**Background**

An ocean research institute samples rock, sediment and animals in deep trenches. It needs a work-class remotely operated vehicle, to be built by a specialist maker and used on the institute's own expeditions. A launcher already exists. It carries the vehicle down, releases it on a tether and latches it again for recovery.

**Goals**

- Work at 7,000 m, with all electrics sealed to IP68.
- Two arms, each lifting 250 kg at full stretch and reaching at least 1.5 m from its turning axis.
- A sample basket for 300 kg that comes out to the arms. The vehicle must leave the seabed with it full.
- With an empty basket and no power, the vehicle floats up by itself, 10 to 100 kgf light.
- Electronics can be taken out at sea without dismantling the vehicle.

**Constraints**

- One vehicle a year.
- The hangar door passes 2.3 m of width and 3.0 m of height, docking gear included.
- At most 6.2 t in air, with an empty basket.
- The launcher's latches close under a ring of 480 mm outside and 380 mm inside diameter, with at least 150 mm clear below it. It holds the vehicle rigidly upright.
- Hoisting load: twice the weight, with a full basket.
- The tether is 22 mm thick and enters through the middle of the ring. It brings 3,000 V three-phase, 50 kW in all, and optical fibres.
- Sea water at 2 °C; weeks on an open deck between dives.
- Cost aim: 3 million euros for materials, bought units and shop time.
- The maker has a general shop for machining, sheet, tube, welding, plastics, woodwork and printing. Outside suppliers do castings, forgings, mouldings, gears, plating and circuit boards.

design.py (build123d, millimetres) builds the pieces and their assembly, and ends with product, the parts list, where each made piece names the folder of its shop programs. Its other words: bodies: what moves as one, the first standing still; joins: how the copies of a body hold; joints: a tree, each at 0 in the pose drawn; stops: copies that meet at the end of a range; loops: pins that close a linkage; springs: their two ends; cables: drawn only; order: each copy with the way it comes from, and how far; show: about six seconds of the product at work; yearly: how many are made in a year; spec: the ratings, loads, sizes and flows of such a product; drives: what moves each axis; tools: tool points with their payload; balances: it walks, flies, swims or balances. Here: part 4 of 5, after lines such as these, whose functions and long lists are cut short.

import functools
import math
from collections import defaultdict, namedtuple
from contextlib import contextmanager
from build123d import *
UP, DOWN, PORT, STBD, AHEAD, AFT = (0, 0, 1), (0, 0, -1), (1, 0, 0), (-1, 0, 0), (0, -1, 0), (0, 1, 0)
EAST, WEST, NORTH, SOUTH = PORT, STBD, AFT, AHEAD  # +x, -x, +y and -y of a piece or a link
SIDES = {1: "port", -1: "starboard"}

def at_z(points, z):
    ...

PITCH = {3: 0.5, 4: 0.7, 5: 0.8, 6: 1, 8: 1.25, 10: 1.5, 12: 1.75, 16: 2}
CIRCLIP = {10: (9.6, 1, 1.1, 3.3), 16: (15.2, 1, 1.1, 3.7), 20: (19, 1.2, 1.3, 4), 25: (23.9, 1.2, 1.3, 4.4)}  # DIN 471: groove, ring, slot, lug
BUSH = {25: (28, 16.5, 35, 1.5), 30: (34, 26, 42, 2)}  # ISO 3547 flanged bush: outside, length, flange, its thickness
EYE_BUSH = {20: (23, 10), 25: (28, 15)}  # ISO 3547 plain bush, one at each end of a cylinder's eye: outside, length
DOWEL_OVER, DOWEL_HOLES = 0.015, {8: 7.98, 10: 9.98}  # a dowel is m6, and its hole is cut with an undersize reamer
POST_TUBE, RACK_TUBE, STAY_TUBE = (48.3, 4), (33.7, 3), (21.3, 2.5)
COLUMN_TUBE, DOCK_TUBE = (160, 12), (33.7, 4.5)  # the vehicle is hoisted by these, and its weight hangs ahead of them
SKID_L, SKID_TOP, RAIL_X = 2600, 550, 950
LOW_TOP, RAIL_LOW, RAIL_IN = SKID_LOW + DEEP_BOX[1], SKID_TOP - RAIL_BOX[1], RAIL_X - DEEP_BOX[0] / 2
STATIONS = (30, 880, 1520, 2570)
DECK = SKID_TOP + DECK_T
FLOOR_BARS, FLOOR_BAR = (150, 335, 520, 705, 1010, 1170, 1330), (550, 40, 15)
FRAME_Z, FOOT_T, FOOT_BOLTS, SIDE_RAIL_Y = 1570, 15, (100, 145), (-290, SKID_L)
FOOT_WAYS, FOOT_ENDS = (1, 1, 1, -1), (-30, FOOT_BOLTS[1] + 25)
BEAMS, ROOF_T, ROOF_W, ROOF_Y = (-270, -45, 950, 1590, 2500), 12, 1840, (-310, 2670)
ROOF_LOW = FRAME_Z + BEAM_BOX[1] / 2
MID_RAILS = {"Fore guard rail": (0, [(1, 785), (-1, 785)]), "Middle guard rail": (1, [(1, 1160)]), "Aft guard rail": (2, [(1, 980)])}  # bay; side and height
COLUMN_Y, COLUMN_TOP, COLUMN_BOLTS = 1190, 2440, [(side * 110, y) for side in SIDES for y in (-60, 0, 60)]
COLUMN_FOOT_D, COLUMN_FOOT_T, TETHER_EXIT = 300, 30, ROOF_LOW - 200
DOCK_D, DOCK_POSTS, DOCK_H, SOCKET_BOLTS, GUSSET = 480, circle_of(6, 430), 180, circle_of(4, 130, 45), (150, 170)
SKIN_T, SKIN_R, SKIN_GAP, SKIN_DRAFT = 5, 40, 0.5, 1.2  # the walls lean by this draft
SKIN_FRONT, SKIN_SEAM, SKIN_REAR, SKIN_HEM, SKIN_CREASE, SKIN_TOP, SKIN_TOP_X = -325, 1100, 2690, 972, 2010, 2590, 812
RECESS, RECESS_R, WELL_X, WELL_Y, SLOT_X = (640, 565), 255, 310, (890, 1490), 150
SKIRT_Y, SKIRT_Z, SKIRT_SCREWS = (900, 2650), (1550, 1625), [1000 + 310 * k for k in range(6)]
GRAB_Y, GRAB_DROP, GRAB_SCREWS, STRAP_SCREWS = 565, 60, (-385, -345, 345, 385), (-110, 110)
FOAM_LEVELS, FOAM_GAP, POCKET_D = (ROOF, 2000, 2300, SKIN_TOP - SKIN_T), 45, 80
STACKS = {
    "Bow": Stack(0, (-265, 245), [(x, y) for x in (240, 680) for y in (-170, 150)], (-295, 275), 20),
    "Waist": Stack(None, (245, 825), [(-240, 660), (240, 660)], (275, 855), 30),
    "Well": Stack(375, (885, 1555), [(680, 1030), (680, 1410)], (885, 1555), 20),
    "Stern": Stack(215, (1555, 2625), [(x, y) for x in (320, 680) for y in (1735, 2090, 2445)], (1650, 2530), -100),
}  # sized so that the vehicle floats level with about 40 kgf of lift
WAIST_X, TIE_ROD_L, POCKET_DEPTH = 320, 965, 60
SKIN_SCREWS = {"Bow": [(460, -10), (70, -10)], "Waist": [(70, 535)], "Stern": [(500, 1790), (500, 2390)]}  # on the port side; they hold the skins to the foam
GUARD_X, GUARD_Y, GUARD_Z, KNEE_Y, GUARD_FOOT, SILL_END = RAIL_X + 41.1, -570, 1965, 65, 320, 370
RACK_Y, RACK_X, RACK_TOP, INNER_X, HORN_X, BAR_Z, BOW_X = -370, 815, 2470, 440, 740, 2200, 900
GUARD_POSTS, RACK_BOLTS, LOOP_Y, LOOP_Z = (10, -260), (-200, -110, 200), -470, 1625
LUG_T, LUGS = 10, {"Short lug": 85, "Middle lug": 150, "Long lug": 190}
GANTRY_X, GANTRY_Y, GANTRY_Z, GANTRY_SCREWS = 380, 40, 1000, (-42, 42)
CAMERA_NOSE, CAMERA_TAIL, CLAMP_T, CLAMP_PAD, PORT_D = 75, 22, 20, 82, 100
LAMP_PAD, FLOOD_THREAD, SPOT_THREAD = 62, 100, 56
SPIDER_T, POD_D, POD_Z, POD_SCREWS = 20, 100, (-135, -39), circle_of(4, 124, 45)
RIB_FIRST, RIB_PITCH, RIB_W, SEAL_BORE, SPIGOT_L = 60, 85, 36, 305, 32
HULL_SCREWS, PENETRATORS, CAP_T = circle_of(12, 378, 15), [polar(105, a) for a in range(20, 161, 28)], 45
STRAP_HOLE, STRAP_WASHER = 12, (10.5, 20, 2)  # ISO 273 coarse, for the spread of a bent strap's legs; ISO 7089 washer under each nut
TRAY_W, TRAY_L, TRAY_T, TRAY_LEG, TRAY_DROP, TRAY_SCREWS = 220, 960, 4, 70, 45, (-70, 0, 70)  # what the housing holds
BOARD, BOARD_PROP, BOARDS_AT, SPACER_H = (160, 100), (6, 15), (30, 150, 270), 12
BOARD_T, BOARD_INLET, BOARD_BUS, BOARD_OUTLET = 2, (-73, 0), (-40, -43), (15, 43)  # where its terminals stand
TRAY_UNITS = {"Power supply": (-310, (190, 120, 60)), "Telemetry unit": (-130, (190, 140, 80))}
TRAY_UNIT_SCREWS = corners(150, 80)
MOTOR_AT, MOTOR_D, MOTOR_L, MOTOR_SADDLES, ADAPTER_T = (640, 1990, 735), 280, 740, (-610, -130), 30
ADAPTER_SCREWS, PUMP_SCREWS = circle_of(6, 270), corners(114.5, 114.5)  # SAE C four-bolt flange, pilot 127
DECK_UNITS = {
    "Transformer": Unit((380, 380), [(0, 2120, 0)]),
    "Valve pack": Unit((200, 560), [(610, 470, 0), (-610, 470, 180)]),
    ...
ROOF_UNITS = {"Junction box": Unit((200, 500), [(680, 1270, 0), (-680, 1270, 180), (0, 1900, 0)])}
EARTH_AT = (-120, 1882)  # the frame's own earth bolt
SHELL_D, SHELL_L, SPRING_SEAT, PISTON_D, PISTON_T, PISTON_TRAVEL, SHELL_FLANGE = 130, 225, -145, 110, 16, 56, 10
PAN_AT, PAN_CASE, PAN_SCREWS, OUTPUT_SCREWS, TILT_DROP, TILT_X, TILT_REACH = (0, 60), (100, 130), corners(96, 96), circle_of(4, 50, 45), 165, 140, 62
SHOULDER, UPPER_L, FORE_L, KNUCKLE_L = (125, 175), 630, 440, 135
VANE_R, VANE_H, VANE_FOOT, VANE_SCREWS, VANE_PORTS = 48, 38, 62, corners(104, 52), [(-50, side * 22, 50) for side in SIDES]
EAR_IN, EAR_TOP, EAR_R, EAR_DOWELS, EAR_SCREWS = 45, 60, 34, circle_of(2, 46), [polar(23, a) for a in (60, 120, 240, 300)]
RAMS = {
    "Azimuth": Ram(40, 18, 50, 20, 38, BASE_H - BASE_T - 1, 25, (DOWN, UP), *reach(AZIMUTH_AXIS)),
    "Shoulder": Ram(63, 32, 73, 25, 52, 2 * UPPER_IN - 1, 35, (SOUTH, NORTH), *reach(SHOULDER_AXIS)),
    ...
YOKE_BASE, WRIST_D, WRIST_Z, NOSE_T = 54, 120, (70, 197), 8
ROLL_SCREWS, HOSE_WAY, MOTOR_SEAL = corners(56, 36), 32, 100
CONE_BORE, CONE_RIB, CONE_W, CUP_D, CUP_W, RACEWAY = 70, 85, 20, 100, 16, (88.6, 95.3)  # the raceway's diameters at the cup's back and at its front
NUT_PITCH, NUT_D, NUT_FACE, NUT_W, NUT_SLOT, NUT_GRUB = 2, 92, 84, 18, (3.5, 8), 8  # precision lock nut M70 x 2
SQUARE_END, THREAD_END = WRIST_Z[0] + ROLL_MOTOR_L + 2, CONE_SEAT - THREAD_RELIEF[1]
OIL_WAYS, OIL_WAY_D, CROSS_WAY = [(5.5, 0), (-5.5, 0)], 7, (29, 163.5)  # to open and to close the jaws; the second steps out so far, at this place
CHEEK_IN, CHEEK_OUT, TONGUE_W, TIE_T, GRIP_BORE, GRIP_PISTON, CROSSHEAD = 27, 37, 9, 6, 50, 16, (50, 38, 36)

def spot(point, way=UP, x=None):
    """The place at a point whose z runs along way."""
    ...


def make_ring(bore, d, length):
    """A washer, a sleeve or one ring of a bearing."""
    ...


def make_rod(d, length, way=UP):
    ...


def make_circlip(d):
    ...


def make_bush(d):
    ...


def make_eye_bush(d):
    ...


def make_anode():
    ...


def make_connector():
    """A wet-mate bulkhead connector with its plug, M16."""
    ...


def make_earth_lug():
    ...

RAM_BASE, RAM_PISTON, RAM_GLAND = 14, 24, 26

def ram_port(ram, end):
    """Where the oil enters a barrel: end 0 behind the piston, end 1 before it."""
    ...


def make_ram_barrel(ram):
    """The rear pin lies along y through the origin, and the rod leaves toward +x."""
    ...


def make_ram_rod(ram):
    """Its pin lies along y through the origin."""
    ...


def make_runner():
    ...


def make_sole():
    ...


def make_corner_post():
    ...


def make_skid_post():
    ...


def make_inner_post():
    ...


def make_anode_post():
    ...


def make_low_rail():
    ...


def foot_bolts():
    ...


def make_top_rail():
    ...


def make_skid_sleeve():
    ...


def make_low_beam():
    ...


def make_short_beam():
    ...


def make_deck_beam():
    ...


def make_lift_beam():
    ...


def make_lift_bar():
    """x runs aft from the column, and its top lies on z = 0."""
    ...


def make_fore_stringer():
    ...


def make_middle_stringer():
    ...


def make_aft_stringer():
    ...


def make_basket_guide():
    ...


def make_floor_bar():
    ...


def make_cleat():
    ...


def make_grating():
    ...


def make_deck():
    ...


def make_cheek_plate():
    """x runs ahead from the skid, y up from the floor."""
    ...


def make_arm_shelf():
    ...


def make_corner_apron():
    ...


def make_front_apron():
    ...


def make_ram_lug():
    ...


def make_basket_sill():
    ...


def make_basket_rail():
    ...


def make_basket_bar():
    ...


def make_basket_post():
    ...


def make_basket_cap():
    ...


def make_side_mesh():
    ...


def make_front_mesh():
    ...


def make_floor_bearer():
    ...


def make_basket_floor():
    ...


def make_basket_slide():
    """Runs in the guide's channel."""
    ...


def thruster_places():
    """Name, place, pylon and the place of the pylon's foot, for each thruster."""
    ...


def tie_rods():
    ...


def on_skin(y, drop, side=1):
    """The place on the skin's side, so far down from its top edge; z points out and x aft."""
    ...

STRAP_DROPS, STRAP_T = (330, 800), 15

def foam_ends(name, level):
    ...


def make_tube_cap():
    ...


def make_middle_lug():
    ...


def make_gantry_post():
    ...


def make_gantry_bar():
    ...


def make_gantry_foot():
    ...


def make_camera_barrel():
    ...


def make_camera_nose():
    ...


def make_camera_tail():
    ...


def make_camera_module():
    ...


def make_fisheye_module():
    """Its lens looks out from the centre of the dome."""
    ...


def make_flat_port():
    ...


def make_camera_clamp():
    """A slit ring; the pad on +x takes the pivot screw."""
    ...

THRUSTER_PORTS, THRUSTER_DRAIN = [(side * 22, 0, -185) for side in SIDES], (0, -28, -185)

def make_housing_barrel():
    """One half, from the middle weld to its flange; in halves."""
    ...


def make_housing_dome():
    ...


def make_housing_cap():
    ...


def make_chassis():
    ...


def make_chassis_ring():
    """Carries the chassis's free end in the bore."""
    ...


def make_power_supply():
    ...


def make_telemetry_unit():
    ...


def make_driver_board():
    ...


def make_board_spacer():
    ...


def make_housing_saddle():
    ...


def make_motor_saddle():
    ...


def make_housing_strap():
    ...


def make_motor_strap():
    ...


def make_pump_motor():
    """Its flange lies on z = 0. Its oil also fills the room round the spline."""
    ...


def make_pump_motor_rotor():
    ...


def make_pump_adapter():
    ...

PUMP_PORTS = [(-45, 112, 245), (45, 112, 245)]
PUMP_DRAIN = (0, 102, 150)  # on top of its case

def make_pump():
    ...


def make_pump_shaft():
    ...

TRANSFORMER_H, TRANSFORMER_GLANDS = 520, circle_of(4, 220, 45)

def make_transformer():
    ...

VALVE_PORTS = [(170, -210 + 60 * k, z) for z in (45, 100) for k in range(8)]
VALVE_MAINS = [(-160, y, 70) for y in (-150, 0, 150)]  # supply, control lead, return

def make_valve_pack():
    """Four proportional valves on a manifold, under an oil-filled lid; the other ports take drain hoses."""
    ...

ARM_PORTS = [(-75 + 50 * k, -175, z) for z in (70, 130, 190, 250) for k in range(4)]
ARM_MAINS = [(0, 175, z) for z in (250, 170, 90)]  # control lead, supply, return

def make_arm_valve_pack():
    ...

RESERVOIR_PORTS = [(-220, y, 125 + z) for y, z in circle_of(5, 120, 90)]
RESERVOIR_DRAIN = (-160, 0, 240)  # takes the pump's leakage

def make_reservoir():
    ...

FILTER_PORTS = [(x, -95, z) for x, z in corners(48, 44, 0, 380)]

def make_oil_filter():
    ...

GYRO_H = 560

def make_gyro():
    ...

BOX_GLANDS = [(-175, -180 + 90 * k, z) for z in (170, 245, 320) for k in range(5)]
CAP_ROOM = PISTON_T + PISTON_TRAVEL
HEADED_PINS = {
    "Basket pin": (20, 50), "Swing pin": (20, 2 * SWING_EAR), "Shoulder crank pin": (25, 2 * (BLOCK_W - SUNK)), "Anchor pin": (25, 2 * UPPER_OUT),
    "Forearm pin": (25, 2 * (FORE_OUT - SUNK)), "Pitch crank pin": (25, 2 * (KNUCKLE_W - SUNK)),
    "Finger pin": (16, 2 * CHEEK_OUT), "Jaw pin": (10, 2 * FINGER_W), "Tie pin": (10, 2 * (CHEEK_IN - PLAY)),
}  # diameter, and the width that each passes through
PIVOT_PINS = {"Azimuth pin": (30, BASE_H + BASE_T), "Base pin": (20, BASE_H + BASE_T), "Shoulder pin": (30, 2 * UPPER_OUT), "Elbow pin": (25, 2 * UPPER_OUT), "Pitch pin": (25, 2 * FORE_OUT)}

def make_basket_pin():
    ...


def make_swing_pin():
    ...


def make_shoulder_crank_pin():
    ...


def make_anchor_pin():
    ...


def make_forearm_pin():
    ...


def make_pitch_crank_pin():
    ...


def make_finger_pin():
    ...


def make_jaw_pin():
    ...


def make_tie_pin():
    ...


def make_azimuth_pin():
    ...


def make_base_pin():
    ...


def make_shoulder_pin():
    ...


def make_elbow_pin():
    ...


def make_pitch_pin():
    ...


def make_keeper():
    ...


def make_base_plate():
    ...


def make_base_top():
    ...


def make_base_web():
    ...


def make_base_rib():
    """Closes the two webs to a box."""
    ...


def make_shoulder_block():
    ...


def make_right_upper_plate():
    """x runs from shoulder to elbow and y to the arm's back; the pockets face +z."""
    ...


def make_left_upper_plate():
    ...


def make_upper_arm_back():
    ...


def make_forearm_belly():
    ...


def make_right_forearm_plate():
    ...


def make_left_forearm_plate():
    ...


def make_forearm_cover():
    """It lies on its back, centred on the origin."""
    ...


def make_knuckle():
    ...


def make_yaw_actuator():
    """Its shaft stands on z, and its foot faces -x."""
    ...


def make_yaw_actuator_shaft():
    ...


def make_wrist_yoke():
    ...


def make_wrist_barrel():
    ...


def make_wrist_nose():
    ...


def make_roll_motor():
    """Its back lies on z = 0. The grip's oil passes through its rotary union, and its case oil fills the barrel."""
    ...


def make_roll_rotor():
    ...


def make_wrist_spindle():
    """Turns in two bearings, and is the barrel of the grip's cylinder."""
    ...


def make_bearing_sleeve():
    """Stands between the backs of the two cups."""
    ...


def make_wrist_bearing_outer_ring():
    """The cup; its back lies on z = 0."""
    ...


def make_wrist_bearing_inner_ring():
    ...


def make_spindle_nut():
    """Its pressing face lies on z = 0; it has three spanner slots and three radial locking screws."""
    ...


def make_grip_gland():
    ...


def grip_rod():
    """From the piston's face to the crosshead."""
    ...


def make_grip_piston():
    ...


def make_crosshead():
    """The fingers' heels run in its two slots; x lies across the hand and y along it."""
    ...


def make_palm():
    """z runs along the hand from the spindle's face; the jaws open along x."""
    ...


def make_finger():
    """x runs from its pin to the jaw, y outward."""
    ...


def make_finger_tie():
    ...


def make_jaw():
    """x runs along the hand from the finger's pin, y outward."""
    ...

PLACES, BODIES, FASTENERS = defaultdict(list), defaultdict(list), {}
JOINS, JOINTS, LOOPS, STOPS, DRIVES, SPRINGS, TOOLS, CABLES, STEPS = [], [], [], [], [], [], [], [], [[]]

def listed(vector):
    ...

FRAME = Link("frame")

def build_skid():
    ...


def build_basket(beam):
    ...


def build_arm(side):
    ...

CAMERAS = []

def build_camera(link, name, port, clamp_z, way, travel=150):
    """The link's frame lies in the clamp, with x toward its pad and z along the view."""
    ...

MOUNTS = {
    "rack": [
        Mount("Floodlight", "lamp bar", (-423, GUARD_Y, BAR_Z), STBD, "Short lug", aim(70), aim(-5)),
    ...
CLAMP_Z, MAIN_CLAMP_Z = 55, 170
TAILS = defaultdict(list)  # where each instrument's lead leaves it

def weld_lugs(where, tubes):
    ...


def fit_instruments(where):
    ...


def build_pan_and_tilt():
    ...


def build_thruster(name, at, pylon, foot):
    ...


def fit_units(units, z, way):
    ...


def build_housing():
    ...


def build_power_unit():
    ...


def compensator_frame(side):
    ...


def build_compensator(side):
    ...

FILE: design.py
def build_deck_frame():
    put, rail = FRAME.put, lambda side: spot((side * RAIL_X, SIDE_RAIL_Y[0], FRAME_Z), (0, 0, side), AFT)
    rails = {1: put("Side rail", rail(1))}
    beams = FRAME.each("Roof beam", [Pos(0, y, FRAME_Z) for y in BEAMS], STBD, weld=rails[1])
    rails[-1] = put("Side rail", rail(-1), STBD, weld=beams)
    roof = put("Roof", Pos(0, 0, ROOF_LOW), weld=beams)
    for side in SIDES:
        FRAME.each("Rail sleeve", [spot((side * (RAIL_X - POST_TUBE[0] / 2), y, FRAME_Z), UP, (side, 0, 0)) for y in RACK_BOLTS], (side, 0, 0), 60, weld=rails[side])
        for y, out in zip(SIDE_RAIL_Y, (AHEAD, AFT)):
            put("Rail cap", spot((side * RAIL_X, y, FRAME_Z), out), out, 30, weld=rails[side])
        posts = FRAME.each("Deck post", [spot((side * RAIL_X, y, SKID_TOP + FOOT_T), (side, 0, 0), UP) for y in STATIONS], DOWN, weld=rails[side])
        for name, (bay, copies) in MID_RAILS.items():
            for z in (z for which, z in copies if which == side):
                put(name, spot((side * RAIL_X, STATIONS[bay], z), UP, AFT), DOWN, z - SKID_TOP + 50, weld=posts[bay:bay + 2])
        for y, way, post in zip(STATIONS, FOOT_WAYS, posts):
            put("Post foot", spot((side * RAIL_X, y, SKID_TOP), UP, (0, way, 0)), DOWN, weld=post)
        compensator_frame(side).put("Compensator bracket", Pos(0, 0, -10), WEST, 60, weld=posts[0])
        put("Duct guard", spot((side * RAIL_X, RECESS[1], FRAME_Z), UP, (side, 0, 0)), weld=rails[side])
    column = FRAME.at(Pos(0, COLUMN_Y, 0))
    tube = column.put("Lift column", spot((0, 0, DECK + COLUMN_FOOT_T), AFT, UP), travel=1100, weld=roof)
    column.put("Column foot", Pos(0, 0, DECK), DOWN, weld=tube)
    plate = column.put("Dock plate", Pos(0, 0, COLUMN_TOP), weld=tube)
    for x, y in DOCK_POSTS:
        out = Vector(x, y).normalized()
        column.put("Dock gusset", spot(out * (COLUMN_TUBE[0] / 2) + Vector(0, 0, COLUMN_TOP), out.cross(Vector(*UP)), out), tuple(out), 200, weld=[tube, plate])
    column.put("Tether guide", Pos(0, DOCK_D / 2 - 40, COLUMN_TOP + 20), weld=plate)
    posts = column.each("Dock post", [spot((*point, COLUMN_TOP + 20), AFT, UP) for point in DOCK_POSTS], weld=plate)
    column.put("Dock ring", Pos(0, 0, COLUMN_TOP + 20 + DOCK_H), weld=posts)
    column.put("Tether socket", Pos(0, 0, COLUMN_TOP + 20))
    column.screw("Cap screw", 12, 35, at_z(SOCKET_BOLTS, COLUMN_TOP + 40))


def build_buoyancy():
    rods = tie_rods()
    FRAME.each("Tie rod", [Pos(*point, ROOF_LOW + TIE_ROD_L) for point in rods], travel=30)
    for level, tier in enumerate(("Lower", "Middle", "Upper")):
        for name, stack in STACKS.items():
            for side in (1,) if stack.inner is None else SIDES:
                FRAME.put(f"{tier} {name.lower()} foam", spot((0, sum(foam_ends(name, level)) / 2, FOAM_LEVELS[level]), UP, (side, 0, 0)), travel=1100)
    floor = FOAM_LEVELS[-1] - POCKET_DEPTH
    FRAME.each("Large washer", [Pos(*point, floor) for point in rods], travel=100)
    FRAME.nut(12, at_z(rods, floor + 4), UP, 100)
    for side, hand in SIDES.items():
        with FRAME.bench(f"{hand} bow skin", UP, 1100):
            bow = FRAME.put(f"{hand.title()} bow skin")
            for drop in STRAP_DROPS:
                FRAME.at(on_skin(SKIN_SEAM, drop, side)).put("Seam strap", Pos(0, 0, -SKIN_T - STRAP_T), DOWN, 30, glue=bow)
            bar = FRAME.at(on_skin(GRAB_Y, GRAB_DROP, side))
            bar.put("Grab bar", travel=30)
            bar.screw("Button screw", 6, 25, [(y, 0, 10) for y in GRAB_SCREWS])
            bar.nut(6, [(y, 0, -SKIN_T) for y in GRAB_SCREWS], DOWN, 15)
        FRAME.put(f"{hand.title()} stern skin", travel=1100)
        FRAME.screw("Button screw", 8, 30, [(side * x, y, SKIN_TOP) for points in SKIN_SCREWS.values() for x, y in points])
        for drop in STRAP_DROPS:
            FRAME.at(on_skin(SKIN_SEAM + 22, drop, side)).screw("Button screw", 6, 20, [(0, y, 0) for y in STRAP_SCREWS])
        x = RAIL_X + POST_TUBE[0] / 2
        FRAME.put("Skirt", spot((side * (x + SKIN_T / 2), 0, 0), PORT, AFT), (side, 0, 0), 30)
        FRAME.each("Skirt washer", [spot((side * (x + SKIN_T), y, FRAME_Z), (side, 0, 0)) for y in SKIRT_SCREWS], (side, 0, 0), 10)
        FRAME.screw("Button screw", 4, 12, [(side * (x + SKIN_T + 0.8), y, FRAME_Z) for y in SKIRT_SCREWS], (side, 0, 0))


def build_rack():
    put, tubes = FRAME.put, {}
    sill = tubes["sill"] = put("Rack sill")
    for side in SIDES:
        FRAME.each("Sill sleeve", [spot((side * (RAIL_X + POST_TUBE[0] / 2), y, FRAME_Z), UP, (side, 0, 0)) for y in RACK_BOLTS], (side, 0, 0), 60, weld=sill)
        put("Tube cap", spot((side * GUARD_X, SILL_END, FRAME_Z), AFT), AFT, 30, weld=sill)
    posts = FRAME.each("Rack post", [spot((side * INNER_X, RACK_Y, FRAME_Z), AFT, UP) for side in SIDES], weld=sill)
    mast = put("Rack mast", spot((0, RACK_Y, (FRAME_Z + RACK_TOP) / 2), AHEAD, UP), weld=sill)
    arch = put("Rack arch", travel=1000, weld=[sill, mast, *posts])
    put("Beacon plate", spot((0, RACK_Y, 0), AHEAD, PORT), AHEAD, weld=[arch, posts[0]])
    ties = [put("Rack tie", spot((side * INNER_X, GUARD_Y, GUARD_Z), UP, AFT), AHEAD, weld=post) for side, post in zip(SIDES, posts)]
    guards = FRAME.each("Guard post", [spot((side * GUARD_X, y, FRAME_Z), (side, 0, 0), UP) for side in SIDES for y in GUARD_POSTS], weld=sill)
    hoop = tubes["hoop"] = put("Guard hoop", travel=[(0, -25, 25), (0, 0, 1000)], weld=[sill, *ties, *guards])
    with FRAME.bench("horns", (0, -1, 1)):
        horn = put("Rack horn", Pos(HORN_X, 0, 0), weld=[hoop, arch])
        tubes["lamp bar"] = put("Lamp bar", Pos(-HORN_X, GUARD_Y, BAR_Z), STBD, weld=horn)
        other = put("Rack horn", Pos(-HORN_X, 0, 0), STBD, weld=[hoop, arch, tubes["lamp bar"]])
    put("Beacon holder", spot((HORN_X, GUARD_Y, 2340), UP, (-1, 0.6, 0)), travel=[(-60, 36, 0), (0, -500, 0)], weld=horn)
    for side, guard in zip(SIDES, guards[1::2]):
        tubes[f"{SIDES[side]} bow"] = put("Rack bow", Pos(side * BOW_X, 0, 0), (0, -1, -1), weld=[hoop, sill])
        put("Guard loop", Pos(side * GUARD_X, 0, 0), (0, -1, -1), 30, weld=[hoop, guard])
    weld_lugs("rack", tubes)
    fit_instruments("rack")


def build_gantry():
    with FRAME.bench("gantry"):
        bar = FRAME.put("Gantry bar", Pos(-GANTRY_X - 40, GANTRY_Y, GANTRY_Z))
        for side in SIDES:
            post = FRAME.put("Gantry post", spot((side * GANTRY_X, GANTRY_Y, DECK + 10), AHEAD, UP), DOWN, weld=bar)
            FRAME.put("Tube cap", spot((side * (GANTRY_X + 40), GANTRY_Y, GANTRY_Z), (side, 0, 0)), (side, 0, 0), 30, weld=bar)
            FRAME.put("Gantry foot", Pos(side * GANTRY_X, GANTRY_Y, DECK), DOWN, weld=post)
        weld_lugs("gantry", {"bar": bar})
        fit_instruments("gantry")
    FRAME.screw("Bolt", 10, 20, [(side * GANTRY_X + x, GANTRY_Y, DECK + 10) for side in SIDES for x in GANTRY_SCREWS])


BASKET_RAM = build_basket(build_skid())
ARMS = {side: build_arm(side) for side in SIDES}
UNITS = fit_units(DECK_UNITS, DECK, UP)
CAP, TRAY = build_housing()
POWER_UNIT = build_power_unit()
build_gantry()
with FRAME.bench("deck frame", UP, 1200):
    build_deck_frame()
    COMPENSATORS = {side: build_compensator(side) for side in SIDES}
    UNITS.update(fit_units(ROOF_UNITS, ROOF_LOW, DOWN))
    THRUSTERS = {name: build_thruster(name, *place) for name, *place in thruster_places()}
    PAN_CASE_LINK, TILT_CASE_LINK, TILT_LINK = build_pan_and_tilt()
    MAIN_CAMERA = TILT_LINK.at(spot((TILT_REACH, 0, 15 + LUG_T + CLAMP_PAD), EAST, DOWN))
    build_camera(MAIN_CAMERA, "main camera", "Flat port", MAIN_CLAMP_Z, WEST)
    MAIN_CAMERA.screw("Bolt", 10, 20, [(CLAMP_PAD + LUG_T, 0, 0)], EAST)
for x, y in COLUMN_BOLTS:
    FRAME.screw("Bolt", 16, 70, [(x, y + COLUMN_Y, DECK + COLUMN_FOOT_T)], UP, [(0, 0, 578), (0, 1800, 0)])
for side in SIDES:
    FRAME.screw("Bolt", 12, 110, [(side * RAIL_X, y, SKID_TOP + FOOT_T) for y in foot_bolts()], UP, [(0, 0, 115), (side * 200, 0, 0)])
    FRAME.nut(12, [(side * RAIL_X, y, RAIL_LOW) for y in foot_bolts()], DOWN)
build_buoyancy()
with FRAME.bench("rack", AHEAD, 1000):
    build_rack()
for side in SIDES:
    FRAME.screw("Bolt", 10, 100, [(side * (2 * GUARD_X - RAIL_X - POST_TUBE[0] / 2), y, FRAME_Z) for y in RACK_BOLTS], (side, 0, 0))
    FRAME.nut(10, [(side * (RAIL_X - POST_TUBE[0] / 2), y, FRAME_Z) for y in RACK_BOLTS], (-side, 0, 0), [(-side * 35, 0, 0), (0, 0, -90), (side * 300, 0, 0)])


# ---------------------------------------------------------------- Hoses and leads

HOSE, LEAD, PALE, WHITE, RED = "black rubber", "#1b1b1d plastic", "#cfc2c0 plastic", "#e6e2d8 plastic", "#8c3a3a plastic"


def on(link, point, way=None):
    return link.body, Vector(*link.point(point)), way and Vector(*link.way(way))


def run(d, finish, *stops):
    """A cable through stops, which are on(...) a link or points of the frame; where no way is given it follows its neighbours."""
    stops = [stop if isinstance(stop[0], str) else on(FRAME, stop) for stop in stops]
    through = []
    for k, (body, point, way) in enumerate(stops):
        legs = [b[1] - a[1] for a, b in zip(stops, stops[1:])][max(k - 1, 0):k + 1]
        way = way or sum((leg / leg.length**1.5 for leg in legs), Vector())
        through.append([body, [round(value, 1) for value in point], [round(value, 3) for value in way.normalized()]])
    CABLES.append({"d": d, "finish": finish, "through": through})


def ram_end(barrel, name, end, way):
    """A hose reaches the banjo at one end of a barrel, running along way."""
    ram = RAMS[name]
    return on(barrel, Vector(ram_port(ram, end), 0, 0) + Vector(*ram.ports[end]) * (ram.tube / 2 + 6) - Vector(*way) * 9, way)


def gland(box, number, way=EAST):
    return on(UNITS["Junction box"][box], BOX_GLANDS[number], way)


HOSE_BIGHTS = {
    1: [(175, 90, 800), (290, -20, 920), (300, -150, 900), (235, -170, 730), (290, -190, 560), (440, -200, 505), (600, -190, 540)],
    -1: [(-200, 100, 700), (-270, -20, 660), (-360, -70, 750), (-385, -75, 890), (-490, -70, 975), (-595, -65, 880), (-600, -80, 710), (-630, -160, 600)],
}  # each holds the half metre of slack that its arm takes up as it unfolds
WIDE_HOSE, THIN_HOSE = 9, 6  # outside diameters of DN5 and DN3 thermoplastic hose
CAMERA_BIGHT = [(-130, 370, 1335), (-185, 470, 1230), (-260, 590, 1205), (-320, 690, 1350)]  # the main camera's slack for pan and tilt


def wire_arm(side):
    arm, pack = ARMS[side], UNITS["Arm valve pack"][side < 0]
    upper, fore, knuckle, yoke = (arm[name] for name in ("upper", "fore", "knuckle", "yoke"))
    trunk = [on(FRAME, point) for point in HOSE_BIGHTS[side]] + [on(arm["base"], (-110, -20 * side, 235))]
    spine = [on(upper, (200, 0, 175)), on(upper, (330, 0, 170)), on(upper, (470, 0, 140))]
    run(36, PALE, *trunk, *spine)
    ports = iter(ARM_PORTS)
    for end, y in enumerate((-1, 1)):
        start = lambda: on(pack, next(ports), SOUTH)
        base = arm["base"]
        run(THIN_HOSE, WHITE, start(), *trunk[:-1], on(base, (-230 + 60 * end, 125, 200)), on(base, (-260 + 110 * end, 130, 140)), ram_end(arm["Azimuth"], "Azimuth", end, SOUTH))
        run(WIDE_HOSE, HOSE, start(), *trunk, on(upper, (120, y * 32, 150)), on(upper, (155, y * 39, 92)), *([on(upper, (250, 41, 74))] if end else []), ram_end(arm["Elbow"], "Elbow", end, EAST if end else DOWN))
        run(WIDE_HOSE, HOSE, start(), *trunk, on(upper, (125, y * 43, 150)), on(upper, (160, y * 49, 85)), on(upper, (210 if end else 330, y * 49, 35)), ram_end(arm["Shoulder"], "Shoulder", end, UP))
        elbow = lambda lane, z: [*trunk, *spine, on(upper, (600, y * lane / 2, 135)), on(fore, (-95, y * lane, 95)), on(fore, (10, y * lane, z))]
        run(WIDE_HOSE, HOSE, start(), *elbow(6, 88), *([on(fore, (120, 3, 92))] if end else []), ram_end(arm["Pitch"], "Pitch", end, EAST))
        wrist = lambda lane, z=100: [*elbow(lane, z), on(fore, (200, y * lane, z - 1)), on(fore, (330, y * lane, z + 1)), on(knuckle, (-25, y * lane, 112))]
        run(WIDE_HOSE, HOSE, start(), *wrist(30, 97), on(knuckle, (55, y * 24, 98)), on(knuckle, Vector(KNUCKLE_L, 0, 0) + Vector(*VANE_PORTS[1 - end]), DOWN))
        for lane, step, z in ((22, -2, 6 * y), (14, 4, 3.5 * y), (6, -5, 0))[:3 - end]:  # roll, grip and the wrist's drain
            run(THIN_HOSE, HOSE, start(), *wrist(lane), on(knuckle, (30, 62 + step, 92 + z)), on(knuckle, (95, 98 + step, 30 + z)), on(yoke, (15, 68 + step, z)),
                on(yoke, (YOKE_BASE - 6, HOSE_WAY + 4 + step, z)), on(yoke, (WRIST_Z[0], HOSE_WAY + step, z), EAST))


def wire_thrusters(side):
    hand, pack = SIDES[side], UNITS["Valve pack"][side < 0]
    for row, step in enumerate((-18, 18)):
        port = lambda k: on(pack, VALVE_PORTS[8 * row + (k if side == 1 else 7 - k)], EAST)
        motor = lambda end: on(THRUSTERS[f"{hand} {end}"], Vector(*THRUSTER_PORTS[row]) + Vector(0, 0, POD_Z[0]), UP)
        x = side * (882 - step)
        run(16, HOSE, port(1), (x, 340, 740), (x, 450, 1000), (x + side * 40, 380, 1230 + step), motor("bow"))
        run(16, PALE, port(3), (x, 460, 740), (x, 680, 1000), (side * 860, 700 + step, 1330), (side * 790, 565 + side * step, 1570), motor("lift"))
        run(16, HOSE, port(6), (x, 640, 740), (side * (870 - step), 850, 1050), (side * (870 - step), 1500, 1090), (side * (895 - step), 1900, 1200 - step), motor("stern"))
    port = lambda k: on(pack, VALVE_PORTS[8 + (k if side == 1 else 7 - k)], EAST)
    drain = lambda end: on(THRUSTERS[f"{hand} {end}"], Vector(*THRUSTER_DRAIN) + Vector(0, 0, POD_Z[0]), UP)
    run(10, HOSE, port(0), (side * 850, 290, 760), (side * 860, 400, 1000), (side * 900, 330, 1200), drain("bow"))
    run(10, HOSE, port(4), (side * 840, 520, 760), (side * 845, 650, 1000), (side * 835, 660, 1330), (side * 810, 565, 1560), drain("lift"))
    run(10, HOSE, port(5), (side * 835, 590, 760), (side * 830, 850, 1030), (side * 830, 1500, 1060), (side * 880, 1900, 1150), drain("stern"))


def wire_instruments():
    taken = {1: 0, -1: 0}

    def home(side):
        k, taken[side] = taken[side], taken[side] + 1
        x, z, end = side * (250 + 14 * k), 1505 - 14 * (k % 2), gland(side < 0, k)
        return x, z, [(x, 850, z), (side * 400, end[1].Y - 70, end[1].Z + 25), end]

    for mount, tail in zip(MOUNTS["rack"], TAILS["rack"]):
        at = Vector(*tail.point())
        x, z, rest = home(1 if at.X > 0 else -1)
        step = math.copysign(55, -at.X) * (-1.4 if abs(at.X) < 100 else -0.9 if mount.what == "Strobe" and at.Z > GUARD_Z else 1)
        bend = Vector(*tail.point((0, 0, -75 if mount.what == "Sonar" else -48))) + Vector(step, 0, 0)
        down = [tuple(bend), (at.X + 2.2 * step, min(bend.Y, -425), bend.Z - 70)][:1 + (at.Z > 1800)]
        run(9, PALE if mount.what == "Flat port" else LEAD, on(tail, (0, 0, 0), DOWN), *down, (at.X + 2.4 * step, -425, 1620), ((at.X + x) / 2 + 1.5 * step, -425, 1525), (x, -270, z), *rest)
    for tail in TAILS["gantry"]:
        side = 1 if tail.point()[0] > 0 else -1
        x, z, rest = home(side)
        run(9, LEAD, on(tail, (0, 0, 0), DOWN), (side * 300, 230, 1290), (x, 480, z - 20), *rest)
    for camera in CAMERAS:
        run(5, LEAD, on(camera, (0, 0, 16 - CAMERA_TAIL), UP), on(camera, (0, 0, 36), UP))
    main = MAIN_CAMERA.at(Pos(0, 0, -MAIN_CLAMP_Z - CAMERA_TAIL - 56))
    run(9, LEAD, on(main, (0, 0, 0), DOWN), *CAMERA_BIGHT, *home(-1)[2])
    for start, side in ((on(PAN_CASE_LINK, (0, -PAN_CASE[0] / 2, 70), SOUTH), -1), (on(TILT_CASE_LINK, (-PAN_CASE[0] / 2, 0, 70), WEST), 1)):
        x, z, rest = home(side)
        run(9, LEAD, start, (x / 2, 420, 1400), *rest)


def wire_power():
    transformer, reservoir, oil = (UNITS[name][0] for name in ("Transformer", "Reservoir", "Oil filter"))
    top = lambda k, way: on(transformer, (*TRANSFORMER_GLANDS[k], TRANSFORMER_H + 40), way)
    run(22, "#d8b430 plastic", (0, COLUMN_Y, COLUMN_TOP + 220), on(FRAME, (0, COLUMN_Y, COLUMN_TOP), DOWN), on(FRAME, (0, COLUMN_Y - 20, TETHER_EXIT + 130), DOWN), (0, COLUMN_Y + 75, TETHER_EXIT), (-250, 1500, 1400), (-290, 1660, 1420), gland(2, 4))
    run(20, LEAD, gland(2, 14, WEST), (-260, 1620, 1250), (0, 1480, 1150), (450, 1300, 1000), (610, 1130, 900), on(POWER_UNIT, (0, 95, -MOTOR_L - 40), UP))
    run(14, LEAD, gland(2, 10, WEST), (-270, 2150, 1260), (-170, 2230, 1240), top(1, DOWN))
    run(12, LEAD, top(2, UP), (-190, 1900, 1190), (-330, 1620, 1190), (-390, 1400, 1230), gland(1, 13))
    run(12, LEAD, top(3, UP), (190, 1900, 1190), (330, 1620, 1190), (390, 1200, 1230), gland(0, 11))
    run(8, "#5f9a2a plastic", gland(2, 9, WEST), (-300, 1780, 1250), (-150, 1760, 1000), (0, 1800, 700), (-10, 1870, 600), on(FRAME, (EARTH_AT[0] + 34, EARTH_AT[1], DECK + 5), WEST))
    plug = lambda k: on(CAP, (*PENETRATORS[k], CAP_T + 56), UP)
    run(12, WHITE, plug(4), (-630, 2440, 930), (-420, 2440, 1010), (-60, 2330, 1230), top(0, DOWN))
    run(9, WHITE, plug(5), (-560, 2440, 860), (-330, 2330, 1050), (-310, 2100, 1330), gland(2, 5))
    run(12, WHITE, plug(3), (-740, 2450, 950), (-800, 2330, 1030), (-620, 1900, 1040), (-400, 1560, 1200), gland(1, 14))
    run(12, WHITE, plug(0), (-860, 2470, 790), (-800, 2500, 660), (-400, 2470, 620), (300, 2400, 700), (380, 1900, 1100), (380, 1560, 1240), gland(0, 10))
    for k, side in ((1, -1), (2, 1)):
        lane = [(-470, 2000, 600), (-470, 1000, 600), (-350, 760, 600)] if side < 0 else [(-330, 2250, 590), (-250, 1800, 590), (130, 1420, 600), (330, 800, 600)]
        run(12, WHITE, plug(k), (-800 + 20 * side, 2440 - 15 * side, 800), (-720, 2450 - 15 * side, 650), (-520, 2380 + 30 * side, 600), *lane, (side * 350, 560, 625), on(UNITS["Valve pack"][side < 0], VALVE_MAINS[1], EAST))
        run(12, LEAD, gland(side < 0, 14 if side > 0 else 10, WEST), (side * 380, 960, 1220), (side * 190, 740, 900), on(UNITS["Arm valve pack"][side < 0], ARM_MAINS[0], SOUTH))
    run(9, LEAD, gland(1, 11, WEST), (-380, 1160, 1290), on(UNITS["Gyro"][0], (0, 0, GYRO_H + 40), DOWN))
    pump = lambda k, way: on(POWER_UNIT, Vector(*PUMP_PORTS[k]) + Vector(0, 0, ADAPTER_T), way)
    run(28, HOSE, pump(1, NORTH), (520, 2160, 980), (330, 1960, 950), on(oil, (0, 95, 380), SOUTH))
    run(32, HOSE, on(reservoir, RESERVOIR_PORTS[0], WEST), on(FRAME, (340, 1140, 850), (0, 0.7, 0.7)), (520, 1500, 1010), (680, 2060, 1020), (685, 2200, 985), pump(0, SOUTH))
    run(16, HOSE, on(POWER_UNIT, Vector(*PUMP_DRAIN) + Vector(0, 0, ADAPTER_T), NORTH), (630, 2090, 925), (560, 1700, 920), (495, 1300, 905), (515, 1130, 890), on(reservoir, RESERVOIR_DRAIN, DOWN))
    for k, side in enumerate(SIDES):
        pack, arm_pack = UNITS["Valve pack"][k], UNITS["Arm valve pack"][k]
        supply, back_line = (VALVE_MAINS[2], VALVE_MAINS[0]) if side == 1 else (VALVE_MAINS[0], VALVE_MAINS[2])
        run(22, RED, on(oil, FILTER_PORTS[3 - k], SOUTH), (250, 1250, 930 - 44 * k), *([(300, 800, 760)] if side == 1 else [(100, 880, 800), (-300, 740, 680)]), on(pack, supply, EAST))
        run(16, RED, on(oil, FILTER_PORTS[1 - k], SOUTH), (190, 1250, 930 - 44 * k), (side * 130, 780, 770), on(arm_pack, ARM_MAINS[1], SOUTH))
        run(22, HOSE, on(pack, back_line, WEST), (side * 335, 430, 700), (side * 330, 760, 720), *([] if side == 1 else [(0, 920, 690)]), (300, 990, 690 - 40 * k), on(reservoir, RESERVOIR_PORTS[1 + k], EAST))
        run(16, HOSE, on(arm_pack, ARM_MAINS[2], NORTH), (side * 130, 760, 640), (220, 1010 + 50 * k, 630 + 70 * k), on(reservoir, RESERVOIR_PORTS[3 + k], EAST))
        run(10, WHITE, on(COMPENSATORS[side], (0, 0, SHELL_FLANGE + CAP_ROOM + 52), UP), (side * 880, 20, 1080), (side * 840, 160, 1000), (side * 600, 600, 1050), (side * 420, 1100, 1150), gland(k, 12))
        step = 2 * k - 1
        run(10, HOSE, on(UNITS["Valve pack"][0], VALVE_PORTS[7 + 8 * k], EAST), (850 + 8 * step, 730, 630), (800, 800, 640 + 15 * step), (560, 800, 640 + 15 * step), (300, 730 + 12 * step, 560),
            (60 * step, (800, 740)[k], 330), ram_end(BASKET_RAM, "Basket", k, DOWN))


def wire_chassis():
    inside = lambda k: [on(CAP, (*PENETRATORS[k], CAP_T - 16), DOWN), on(CAP, (*PENETRATORS[k], -SPIGOT_L - 10), DOWN)]
    (supply, supply_size), (telemetry, telemetry_size) = TRAY_UNITS.values()
    face = lambda x, y, size, way: on(TRAY, (x, y + size[1] / 2, TRAY_T + 35), way)
    run(6, LEAD, *inside(4), on(TRAY, (40, 0, 130)), on(TRAY, (40, supply + 100, 110)), on(TRAY, (40, supply, TRAY_T + supply_size[2]), DOWN))
    run(4, "#d8b430 plastic", *inside(5), on(TRAY, (70, 150, 70)), face(70, telemetry, telemetry_size, SOUTH))
    run(5, RED, face(-40, supply, supply_size, NORTH), on(TRAY, (-40, telemetry - telemetry_size[1] / 2, TRAY_T + 35), NORTH))
    outward = lambda k, step=0: [on(TRAY, (step - PENETRATORS[k][0], 420, PENETRATORS[k][1] + TRAY_DROP)), *[(body, point, -way) for body, point, way in inside(k)[::-1]]]
    for k, x in ((0, -10), (3, 10)):
        run(4, LEAD, face(x, telemetry, telemetry_size, NORTH), on(TRAY, (x, 40, 95)), on(TRAY, (3 * x, 300, 110)), *outward(k, 6))
    terminal = lambda point, y, way: on(TRAY, (point[0], point[1] + y, TRAY_T + SPACER_H + BOARD_T), way)
    for y, k in zip(BOARDS_AT, (0, 1, 2)):
        run(5, RED, on(TRAY, (-72, supply, TRAY_T + supply_size[2]), UP), on(TRAY, (-72, telemetry, 115)), on(TRAY, (-72, y - 60, 80)), terminal(BOARD_INLET, y, DOWN))
        run(4, LEAD, on(TRAY, (-40, telemetry, TRAY_T + telemetry_size[2]), UP), on(TRAY, (-40, telemetry + 40, 118), NORTH), on(TRAY, (-40, y - 85, 110), NORTH), terminal(BOARD_BUS, y, DOWN))
        for way_out in (0, 3) if k == 0 else (k,):
            run(6, WHITE, terminal(BOARD_OUTLET, y, UP), on(TRAY, (15, y + 95, 70)), *outward(way_out))


for side in SIDES:
    wire_arm(side)
    wire_thrusters(side)
wire_instruments()
wire_power()
wire_chassis()


# ---------------------------------------------------------------- Materials, finishes and bought parts

AL, AL_SHEET, TITANIUM, STAINLESS, ACETAL = "aluminium 6061-T6", "aluminium 5052-H32", "titanium grade 2", "stainless steel 316", "acetal (POM)"
STRONG_TITANIUM = "titanium grade 5"  # Ti-6Al-4V, annealed (yield 830 MPa): the housings that keep one atmosphere inside, and the hand
STRONG_STAINLESS = "stainless steel 420"
BLACK, ARM_GREY, YELLOW = "#15171c paint", "#3d3c3a paint", "#f6b010 plastic"
MADE = {
    (AL, BLACK): "Sole, Corner post, Skid post, Inner post, Anode post, Low rail, Top rail, Skid sleeve, Low beam, Short beam, Deck beam, Lift beam, Lift bar, Fore stringer, Middle stringer, Aft stringer, Basket guide, "
                 "Floor bar, Grating, Deck, Cheek plate, Arm shelf, Corner apron, Front apron, Ram lug, Basket sill, Basket rail, Basket bar, Basket post, Basket cap, Side mesh, "
                 "Front mesh, Floor bearer, Camera clamp, Flood bezel, Spot bezel, Pan plate, Tilt plate, Tilt arm, Spider, "
                 "Level pylon, Lift pylon, Pylon foot, Thruster pod, Compensator shell",
    (AL, ARM_GREY): "Base plate, Base web, Base rib, Base top, Shoulder block, Left upper plate, Right upper plate, Upper arm back, Left forearm plate, Right forearm plate, Forearm belly",
    (AL, "#8e1224 paint"): "Compensator cap",
    (AL, "aluminium"): "Knuckle, Wrist yoke, Wrist barrel, Wrist nose, Pump adapter, Chassis ring, Grab bar",
    (AL_SHEET, "aluminium"): "Forearm cover, Chassis",
    (TITANIUM, "#6a655e paint"): "Post foot, Deck post, Side rail, Rail sleeve, Rail cap, Roof beam, Fore guard rail, Middle guard rail, Aft guard rail, Duct guard, Roof, Lift column, Column foot, "
                                 "Compensator bracket",
    (TITANIUM, "#b4b2ac paint"): "Dock plate, Dock gusset, Dock post, Dock ring, Tether guide",
    (TITANIUM, BLACK): "Rack sill, Sill sleeve, Tube cap, Guard hoop, Rack arch, Rack horn, Rack bow, Guard loop, Guard post, Rack post, Rack mast, Rack tie, Lamp bar, Beacon plate, Beacon holder, "
                       "Short lug, Middle lug, Long lug, Gantry post, Gantry bar, Gantry foot",
    (STRONG_TITANIUM, BLACK): "Camera barrel",
    (STRONG_TITANIUM, "stainless steel"): "Housing barrel, Housing dome, Housing cap, Camera nose, Camera tail, Wrist spindle, Grip gland, Palm, Finger, Finger tie, Jaw",
    (STAINLESS, "stainless steel"): "Cleat, Tether socket, Thruster shaft, Housing strap, Motor strap, Keeper, Bearing sleeve",
    (STRONG_STAINLESS, "stainless steel"): ", ".join(["Grip piston", "Crosshead", *HEADED_PINS, *PIVOT_PINS]),
    ("stainless steel 304", "stainless steel"): "Compensator spring",
    ("HDPE", "white plastic"): "Runner, Basket slide, Housing saddle, Motor saddle",
    (ACETAL, "#14151a plastic"): "Duct",
    (ACETAL, "white plastic"): "Compensator piston",
    (ACETAL, "#d8d21c plastic"): "Level scale",
    ("PA12", "#14151a plastic"): "Propeller",
    ("ASA", YELLOW): "Port bow skin, Starboard bow skin, Port stern skin, Starboard stern skin",
    ("ABS", YELLOW): "Seam strap, Skirt",
    ("PP", "#e9c46a plastic"): ", ".join(f"{tier} {name.lower()} foam" for name in STACKS for tier in ("Lower", "Middle", "Upper")),
    ("plywood", "#d9b48a paint"): "Basket floor",
    ("FR4", "green plastic"): "Driver board",
}


def folder(name):
    return name.lower().replace(" ", "_")


def thread(d, start, way, length, male=False, pitch=None):
    start = Vector(*start)
    return {"male": male, "d": d, "pitch": pitch or PITCH[d], "from": listed(start), "to": listed(start + Vector(*way) * length)}


def threads(d, points, way, length):
    return [thread(d, point, way, length) for point in points]


def bought(name, finish, grams, material="stainless steel", threads=(), **words):
    return {"bought": name, "finish": finish, "material": material, "grams": round(grams, 1), **({"threads": list(threads)} if threads else {}), **words}

def ram_parts(name, ram):
    sold = f"subsea hydraulic cylinder {ram.bore}/{ram.rod} x {ram.stroke}, 207 bar, with lock valve and position sensor"
    tube = math.pi / 4 * (ram.tube**2 - ram.bore**2) * (ram.stroke + RAM_PISTON) + math.pi / 4 * ram.tube**2 * (RAM_BASE + RAM_GLAND) + 0.5 * ram.eye**2 * ram.tail
    rod = math.pi / 4 * (ram.rod**2 * ram.closed + ram.bore**2 * RAM_PISTON)
    return {f"{name} cylinder": bought(sold, "#2a2a2c paint", tube * 0.0027, "aluminium"), f"{name} cylinder rod": bought(sold, "chrome", rod * 0.0079)}


def lamp(name, grams, front=None):
    male = [thread(front[0], (0, 0, front[1]), UP, 18, True, 1.5)] if front else []
    return bought(name, "stainless steel", grams, "titanium", [thread(10, (LAMP_PAD, 0, 0), WEST, 16), *male])


THRUSTER_MOTOR, ROLL_MOTOR = "axial piston hydraulic motor 32 cc, 207 bar, 100 N m", "gerotor hydraulic motor 70 cc, 205 N m, with lock valve, rotary union, two sealed oil stabs and resolver"
PUMP_MOTOR, PUMP = "oil-filled subsea induction motor 3000 V 45 kW, 1750 rpm, with bladder and thermal trip", "axial piston pump 63 cc, 207 bar, pressure compensated, with relief valve 230 bar"
ROTATOR, WRIST_BEARING = "subsea rotary actuator with worm gear 24 V 40 W, 40 N m", "taper roller bearing 32914, 70 x 100 x 20"
VANE = "subsea double-vane rotary actuator, 120 degrees, 207 bar, 1100 N m, with lock valve and position sensor"
BOUGHT = {
    # Screws and nuts are A4-80; a screw in a tapped hole is set with threadlocker.
    **{name: {"bought": sold, "finish": "black rubber" if name.startswith("O-ring") else "stainless steel"} for name, sold in FASTENERS.items()},
    **{part: words for name, ram in RAMS.items() for part, words in ram_parts(name, ram).items()},
    **{f"Circlip {d}": bought(f"stainless shaft circlip DIN 471 {d} x {t}, groove {floor} x {slot}", "stainless steel", 0.03 * d * t * lug / 2, "stainless spring steel 301", flexible=True) for d, (floor, t, slot, lug) in CIRCLIP.items()},
    **{f"Flanged bush {d}": bought(f"flanged bronze-backed PTFE bush {d} x {outside} x {length}, flange {flange}", "bronze", 0.012 * (outside**2 - d**2) * length / 2, "bronze") for d, (outside, length, flange, _) in BUSH.items()},
    **{f"Eye bush {d}": bought(f"bronze-backed PTFE bush {d} x {outside} x {length}", "bronze", 0.006 * (outside**2 - d**2) * length, "bronze") for d, (outside, length) in EYE_BUSH.items()},
    "Skirt washer": {"bought": "ISO7089 M4", "finish": "stainless steel"},
    "Strap washer": {"bought": "ISO7089 M10", "finish": "stainless steel"},
    "Large washer": bought("large washer DIN 440 M12, 44 x 4", "stainless steel", 43),
    "Tie rod": {"bought": f"ROD M12x{TIE_ROD_L}", "finish": "stainless steel"},
    "Tie dowel": bought("hardened stainless dowel pin ISO 8734, 8 x 16", "stainless steel", 6.2),
    "Yoke dowel": bought("hardened stainless dowel pin with pulling thread ISO 8735, 10 x 24", "stainless steel", 13),
    "Expander plug": bought("expander sealing plug 8 x 8.5, 450 bar", "stainless steel", 2.8),
    "Earth lug": bought("ring cable lug M10, 16 mm2", "tin", 12, "copper"),
    "Thruster bearing inner ring": {"bought": "BEARING 6205"},
    "Thruster bearing outer ring": {"bought": "BEARING 6205"},
    "Wrist bearing inner ring": bought(WRIST_BEARING, "ground steel", 340, "bearing steel"),
    "Wrist bearing outer ring": bought(WRIST_BEARING, "ground steel", 150, "bearing steel"),
    "Spindle nut": bought("precision lock nut M70 x 2, 92 x 18, radial screws", "blackened steel", 372, "alloy steel 42CrMo4", [thread(CONE_BORE, (0, 0, 0), UP, NUT_W, pitch=NUT_PITCH)]),
    "Board spacer": bought("spacer 3.2 x 6 x 12", "aluminium", 0.7, "aluminium"),
    "Shaft seal": bought("rotary shaft seal for pressure 25 x 40 x 7, type BABSL, nbr, 10 bar", "black rubber", 8, "rubber"),
    "Anode": bought("bolt-on zinc anode 90 x 40 x 20", "zinc", 470, "zinc"),
    "Connector": bought("wet-mate bulkhead connector M16 with plug, 700 bar", "#202020 plastic", 120, "stainless steel", [thread(16, (0, 0, 0), DOWN, 16, True)]),
    "Hose union": bought("hydraulic hose union M16", "stainless steel", 95, "stainless steel", [thread(16, (0, 0, 0), DOWN, 14, True)]),
    "Thruster motor": bought(THRUSTER_MOTOR, BLACK, 7000, "cast iron"),
    "Thruster motor rotor": bought(THRUSTER_MOTOR, "steel", 2000, "steel"),
    "Roll motor": bought(ROLL_MOTOR, "steel", 1500, "steel", threads(8, at_z(ROLL_SCREWS, 0), UP, 12)),
    "Roll motor rotor": bought(ROLL_MOTOR, "steel", 250, "steel"),
    "Yaw actuator": bought(VANE, "#2a2a2c paint", 3600, "stainless steel", threads(10, [(-VANE_FOOT, y, z) for y, z in VANE_SCREWS], EAST, 17)),
    "Yaw actuator shaft": bought(VANE, "stainless steel", 1500, "stainless steel", threads(10, at_z(EAR_SCREWS, EAR_IN), DOWN, 13) + threads(10, at_z(EAR_SCREWS, -EAR_IN), UP, 13)),
    "Pump motor": bought(PUMP_MOTOR, BLACK, 150000, "aluminium", threads(10, at_z(ADAPTER_SCREWS, 0), DOWN, 24)),
    "Pump motor rotor": bought(PUMP_MOTOR, "steel", 65000, "steel"),
    "Pump": bought(PUMP, "#26282c paint", 33000, "cast iron"),
    "Pump shaft": bought(PUMP, "steel", 1200, "steel"),
    "Rotator": bought(ROTATOR, BLACK, 2600, "aluminium"),
    "Rotator output": bought(ROTATOR, "stainless steel", 700, threads=threads(6, at_z(OUTPUT_SCREWS, 15), DOWN, 12)),
    "Transformer": bought("oil-filled subsea transformer 3000 V to 230 V, 5 kW, with bladder", "#34363a paint", 150000),
    "Valve pack": bought("proportional valve pack, 4 stations with reducers and drain ports, 207 bar, 24 V, with bladder", "#3a3c40 paint", 62000, "aluminium"),
    "Arm valve pack": bought("servo valve pack, 7 stations with reducers and drain port, 207 bar, 24 V 30 W, with controller and bladder", "#1d1e21 paint", 55000, "aluminium"),
    "Reservoir": bought("compensated oil reservoir 9 l, 0.5 bar, with level switch", "#6e1420 paint", 21000, "aluminium"),
    "Oil filter": bought("high-pressure oil filter 10 micron, 207 bar", "#2c2e32 paint", 17000, "steel"),
    "Gyro": bought("fibre-optic gyro and depth gauge in a pressure case, 24 V 20 W", "#b9ad94 paint", 32000, "titanium"),
    "Junction box": bought("oil-filled junction box with fuses, contactors, earth bar and bladder", "#222428 paint", 38000, "aluminium"),
    "Power supply": bought("power supply 230 V to 24 V 1000 W, fused", "aluminium", 1900, "aluminium", threads(4, at_z(TRAY_UNIT_SCREWS, 0), UP, 10)),
    "Telemetry unit": bought("fibre multiplexer and computer 24 V 40 W", "#26282c paint", 2100, "aluminium", threads(4, at_z(TRAY_UNIT_SCREWS, 0), UP, 10)),
    "Camera module": bought("HD block camera with zoom lens 24 V 5 W", "#101012 plastic", 600, "plastic"),
    "Fisheye module": bought("HD block camera with 180 degree fisheye lens 24 V 5 W", "#101012 plastic", 700, "plastic"),
    "Flat port": bought("sapphire viewport 100 x 24, 700 bar", "clear", 750, "glass"),
    "Dome port": bought("glass dome port 100, 700 bar", "clear", 600, "glass"),
    "Flood window": bought("sapphire window 96.8 x 8", "clear", 230, "glass"),
    "Spot window": bought("sapphire window 52.8 x 8", "clear", 70, "glass"),
    "Floodlight": lamp("subsea LED floodlight 230 V 200 W", 2900, (FLOOD_THREAD, 60)),
    "Spotlight": lamp("subsea LED spotlight 230 V 60 W", 1300, (SPOT_THREAD, 40)),
    "Strobe": lamp("subsea strobe 24 V 30 W", 3300, (SPOT_THREAD, 40)),
    "Sonar": lamp("scanning sonar 24 V 15 W", 5800),
}
CUT_THREADS = {
    "Cleat": [thread(10, (0, 0, -3), DOWN, 11, True)],
    "Floor bar": [thread(10, (FLOOR_BAR[0] / 2 - 25, 0, FLOOR_BAR[2]), DOWN, FLOOR_BAR[2])],
    "Roof": threads(12, at_z(tie_rods(), 0), UP, ROOF_T),
    "Wrist spindle": [thread(CONE_BORE, (0, 0, SQUARE_END), UP, THREAD_END - SQUARE_END, True, NUT_PITCH)],
    "Grip piston": [thread(16, (0, 0, grip_rod() + 4), UP, 22, True)],
    "Crosshead": [thread(16, (0, -CROSSHEAD[1] / 2, 0), NORTH, CROSSHEAD[1])],
}  # where two made pieces screw together, and under the spindle's nut
PIECES = {name: {"folder": folder(name), "material": material, "finish": finish} for (material, finish), names in MADE.items() for name in names.split(", ")}
for name, cut in CUT_THREADS.items():
    PIECES[name]["threads"] = cut


def copies(name, piece):
    return [place * piece for place in PLACES[name]]


if __name__ == "__main__":
    assembly = Compound(children=[
        *copies("Sole", make_sole()),  # Sole
        *copies("Low rail", make_low_rail()),  # Low rail
        *copies("Anode post", make_anode_post()),  # Anode post
        *copies("Skid post", make_skid_post()),  # Skid post
        *copies("Top rail", make_top_rail()),  # Top rail
        *copies("Skid sleeve", make_skid_sleeve()),  # Skid sleeve
        *copies("Corner post", make_corner_post()),  # Corner post
        *copies("Deck beam", make_deck_beam()),  # Deck beam
        *copies("Lift beam", make_lift_beam()),  # Lift beam
        *copies("Low beam", make_low_beam()),  # Low beam
        *copies("Grating", make_grating()),  # Grating
        *copies("Fore stringer", make_fore_stringer()),  # Fore stringer
        *copies("Middle stringer", make_middle_stringer()),  # Middle stringer
        *copies("Aft stringer", make_aft_stringer()),  # Aft stringer
        *copies("Lift bar", make_lift_bar()),  # Lift bar
        *copies("Short beam", make_short_beam()),  # Short beam
        *copies("Inner post", make_inner_post()),  # Inner post
        *copies("Basket guide", make_basket_guide()),  # Basket guide
        *copies("Floor bar", make_floor_bar()),  # Floor bar
        *copies("Cheek plate", make_cheek_plate()),  # Cheek plate
        *copies("Arm shelf", make_arm_shelf()),  # Arm shelf
        *copies("Corner apron", make_corner_apron()),  # Corner apron
        *copies("Front apron", make_front_apron()),  # Front apron
        *copies("Anode", make_anode()),  # Anode
        *copies("Deck", make_deck()),  # Deck
        *copies("Earth lug", make_earth_lug()),  # Earth lug
        *copies("Runner", make_runner()),  # Runner
        *copies("Cleat", make_cleat()),  # Cleat
        *copies("Ram lug", make_ram_lug()),  # Ram lug
        *copies("Basket sill", make_basket_sill()),  # Basket sill
        *copies("Basket bar", make_basket_bar()),  # Basket bar
        *copies("Floor bearer", make_floor_bearer()),  # Floor bearer
        *copies("Basket post", make_basket_post()),  # Basket post
        *copies("Basket rail", make_basket_rail()),  # Basket rail
        *copies("Side mesh", make_side_mesh()),  # Side mesh
        *copies("Basket cap", make_basket_cap()),  # Basket cap
        *copies("Front mesh", make_front_mesh()),  # Front mesh
        *copies("Basket floor", make_basket_floor()),  # Basket floor
        *copies("Basket slide", make_basket_slide()),  # Basket slide
        *copies("Basket cylinder", make_ram_barrel(RAMS["Basket"])),  # Basket cylinder
        *copies("Basket cylinder rod", make_ram_rod(RAMS["Basket"])),  # Basket cylinder rod
        *copies("Eye bush 20", make_eye_bush(20)),  # Eye bush 20
        *copies("Basket pin", make_basket_pin()),  # Basket pin
        *copies("Circlip 20", make_circlip(20)),  # Circlip 20
        *copies("Base plate", make_base_plate()),  # Base plate
        *copies("Base web", make_base_web()),  # Base web
        *copies("Base rib", make_base_rib()),  # Base rib
        *copies("Base top", make_base_top()),  # Base top
        *copies("Shoulder block", make_shoulder_block()),  # Shoulder block
        *copies("Flanged bush 30", make_bush(30)),  # Flanged bush 30
        *copies("Azimuth pin", make_azimuth_pin()),  # Azimuth pin
        *copies("Keeper", make_keeper()),  # Keeper
        *copies("Azimuth cylinder", make_ram_barrel(RAMS["Azimuth"])),  # Azimuth cylinder
        *copies("Azimuth cylinder rod", make_ram_rod(RAMS["Azimuth"])),  # Azimuth cylinder rod
        *copies("Base pin", make_base_pin()),  # Base pin
        *copies("Swing pin", make_swing_pin()),  # Swing pin
        *copies("Left upper plate", make_left_upper_plate()),  # Left upper plate
        *copies("Right upper plate", make_right_upper_plate()),  # Right upper plate
        *copies("Upper arm back", make_upper_arm_back()),  # Upper arm back
        *copies("Shoulder pin", make_shoulder_pin()),  # Shoulder pin
        *copies("Shoulder cylinder", make_ram_barrel(RAMS["Shoulder"])),  # Shoulder cylinder
        *copies("Shoulder cylinder rod", make_ram_rod(RAMS["Shoulder"])),  # Shoulder cylinder rod
        *copies("Eye bush 25", make_eye_bush(25)),  # Eye bush 25
        *copies("Shoulder crank pin", make_shoulder_crank_pin()),  # Shoulder crank pin
        *copies("Circlip 25", make_circlip(25)),  # Circlip 25
        *copies("Anchor pin", make_anchor_pin()),  # Anchor pin
        *copies("Elbow cylinder", make_ram_barrel(RAMS["Elbow"])),  # Elbow cylinder
        *copies("Elbow cylinder rod", make_ram_rod(RAMS["Elbow"])),  # Elbow cylinder rod
        *copies("Left forearm plate", make_left_forearm_plate()),  # Left forearm plate
        *copies("Right forearm plate", make_right_forearm_plate()),  # Right forearm plate
        *copies("Forearm belly", make_forearm_belly()),  # Forearm belly
        *copies("Flanged bush 25", make_bush(25)),  # Flanged bush 25
        *copies("Elbow pin", make_elbow_pin()),  # Elbow pin
        *copies("Forearm pin", make_forearm_pin()),  # Forearm pin
        *copies("Knuckle", make_knuckle()),  # Knuckle
        *copies("Yaw actuator", make_yaw_actuator()),  # Yaw actuator
        *copies("Yaw actuator shaft", make_yaw_actuator_shaft()),  # Yaw actuator shaft
        *copies("Pitch pin", make_pitch_pin()),  # Pitch pin
        *copies("Pitch cylinder", make_ram_barrel(RAMS["Pitch"])),  # Pitch cylinder
        *copies("Pitch cylinder rod", make_ram_rod(RAMS["Pitch"])),  # Pitch cylinder rod
        *copies("Pitch crank pin", make_pitch_crank_pin()),  # Pitch crank pin
        *copies("Forearm cover", make_forearm_cover()),  # Forearm cover
        *copies("Wrist yoke", make_wrist_yoke()),  # Wrist yoke
        *copies("Roll motor", make_roll_motor()),  # Roll motor
        *copies("Roll motor rotor", make_roll_rotor()),  # Roll motor rotor
        *copies("Wrist barrel", make_wrist_barrel()),  # Wrist barrel
        *copies("Wrist spindle", make_wrist_spindle()),  # Wrist spindle
        *copies("Expander plug", make_rod(OIL_WAY_D + 1, 8.5)),  # Expander plug
        *copies("Wrist nose", make_wrist_nose()),  # Wrist nose
        *copies("Wrist bearing inner ring", make_wrist_bearing_inner_ring()),  # Wrist bearing inner ring
        *copies("Wrist bearing outer ring", make_wrist_bearing_outer_ring()),  # Wrist bearing outer ring
        *copies("Bearing sleeve", make_bearing_sleeve()),  # Bearing sleeve
        *copies("Spindle nut", make_spindle_nut()),  # Spindle nut
        *copies("Grip piston", make_grip_piston()),  # Grip piston
        *copies("Grip gland", make_grip_gland()),  # Grip gland
        *copies("Palm", make_palm()),  # Palm
        *copies("Crosshead", make_crosshead()),  # Crosshead
        *copies("Finger", make_finger()),  # Finger
        *copies("Finger pin", make_finger_pin()),  # Finger pin
        *copies("Circlip 16", make_circlip(16)),  # Circlip 16
        *copies("Jaw", make_jaw()),  # Jaw
        *copies("Jaw pin", make_jaw_pin()),  # Jaw pin
        *copies("Circlip 10", make_circlip(10)),  # Circlip 10
        *copies("Finger tie", make_finger_tie()),  # Finger tie
        *copies("Tie dowel", make_rod(8 + DOWEL_OVER, 16)),  # Tie dowel
        *copies("Tie pin", make_tie_pin()),  # Tie pin
        *copies("Yoke dowel", make_rod(10 + DOWEL_OVER, 24)),  # Yoke dowel
        *copies("Transformer", make_transformer()),  # Transformer
        *copies("Valve pack", make_valve_pack()),  # Valve pack
        *copies("Arm valve pack", make_arm_valve_pack()),  # Arm valve pack
        *copies("Reservoir", make_reservoir()),  # Reservoir
        *copies("Oil filter", make_oil_filter()),  # Oil filter
        *copies("Gyro", make_gyro()),  # Gyro
        *copies("Housing saddle", make_housing_saddle()),  # Housing saddle
        *copies("Housing barrel", make_housing_barrel()),  # Housing barrel
        *copies("Housing dome", make_housing_dome()),  # Housing dome
        *copies("Housing cap", make_housing_cap()),  # Housing cap
        *copies("Connector", make_connector()),  # Connector
        *copies("Chassis", make_chassis()),  # Chassis
        *copies("Chassis ring", make_chassis_ring()),  # Chassis ring
        *copies("Power supply", make_power_supply()),  # Power supply
        *copies("Telemetry unit", make_telemetry_unit()),  # Telemetry unit
        *copies("Board spacer", make_board_spacer()),  # Board spacer
        *copies("Driver board", make_driver_board()),  # Driver board
        *copies("Housing strap", make_housing_strap()),  # Housing strap
        *copies("Strap washer", make_ring(*STRAP_WASHER)),  # Strap washer
        *copies("Motor saddle", make_motor_saddle()),  # Motor saddle
        *copies("Pump motor", make_pump_motor()),  # Pump motor
        *copies("Pump motor rotor", make_pump_motor_rotor()),  # Pump motor rotor
        *copies("Pump adapter", make_pump_adapter()),  # Pump adapter
        *copies("Pump", make_pump()),  # Pump
        *copies("Pump shaft", make_pump_shaft()),  # Pump shaft
        *copies("Motor strap", make_motor_strap()),  # Motor strap
        *copies("Gantry bar", make_gantry_bar()),  # Gantry bar
        *copies("Gantry post", make_gantry_post()),  # Gantry post
        *copies("Tube cap", make_tube_cap()),  # Tube cap
        *copies("Gantry foot", make_gantry_foot()),  # Gantry foot
        *copies("Middle lug", make_middle_lug()),  # Middle lug
        *copies("Camera barrel", make_camera_barrel()),  # Camera barrel
        *copies("Camera clamp", make_camera_clamp()),  # Camera clamp
        *copies("Camera tail", make_camera_tail()),  # Camera tail
        *copies("Camera module", make_camera_module()),  # Camera module
        *copies("Fisheye module", make_fisheye_module()),  # Fisheye module
        *copies("Camera nose", make_camera_nose()),  # Camera nose
        *copies("Flat port", make_flat_port()),  # Flat port
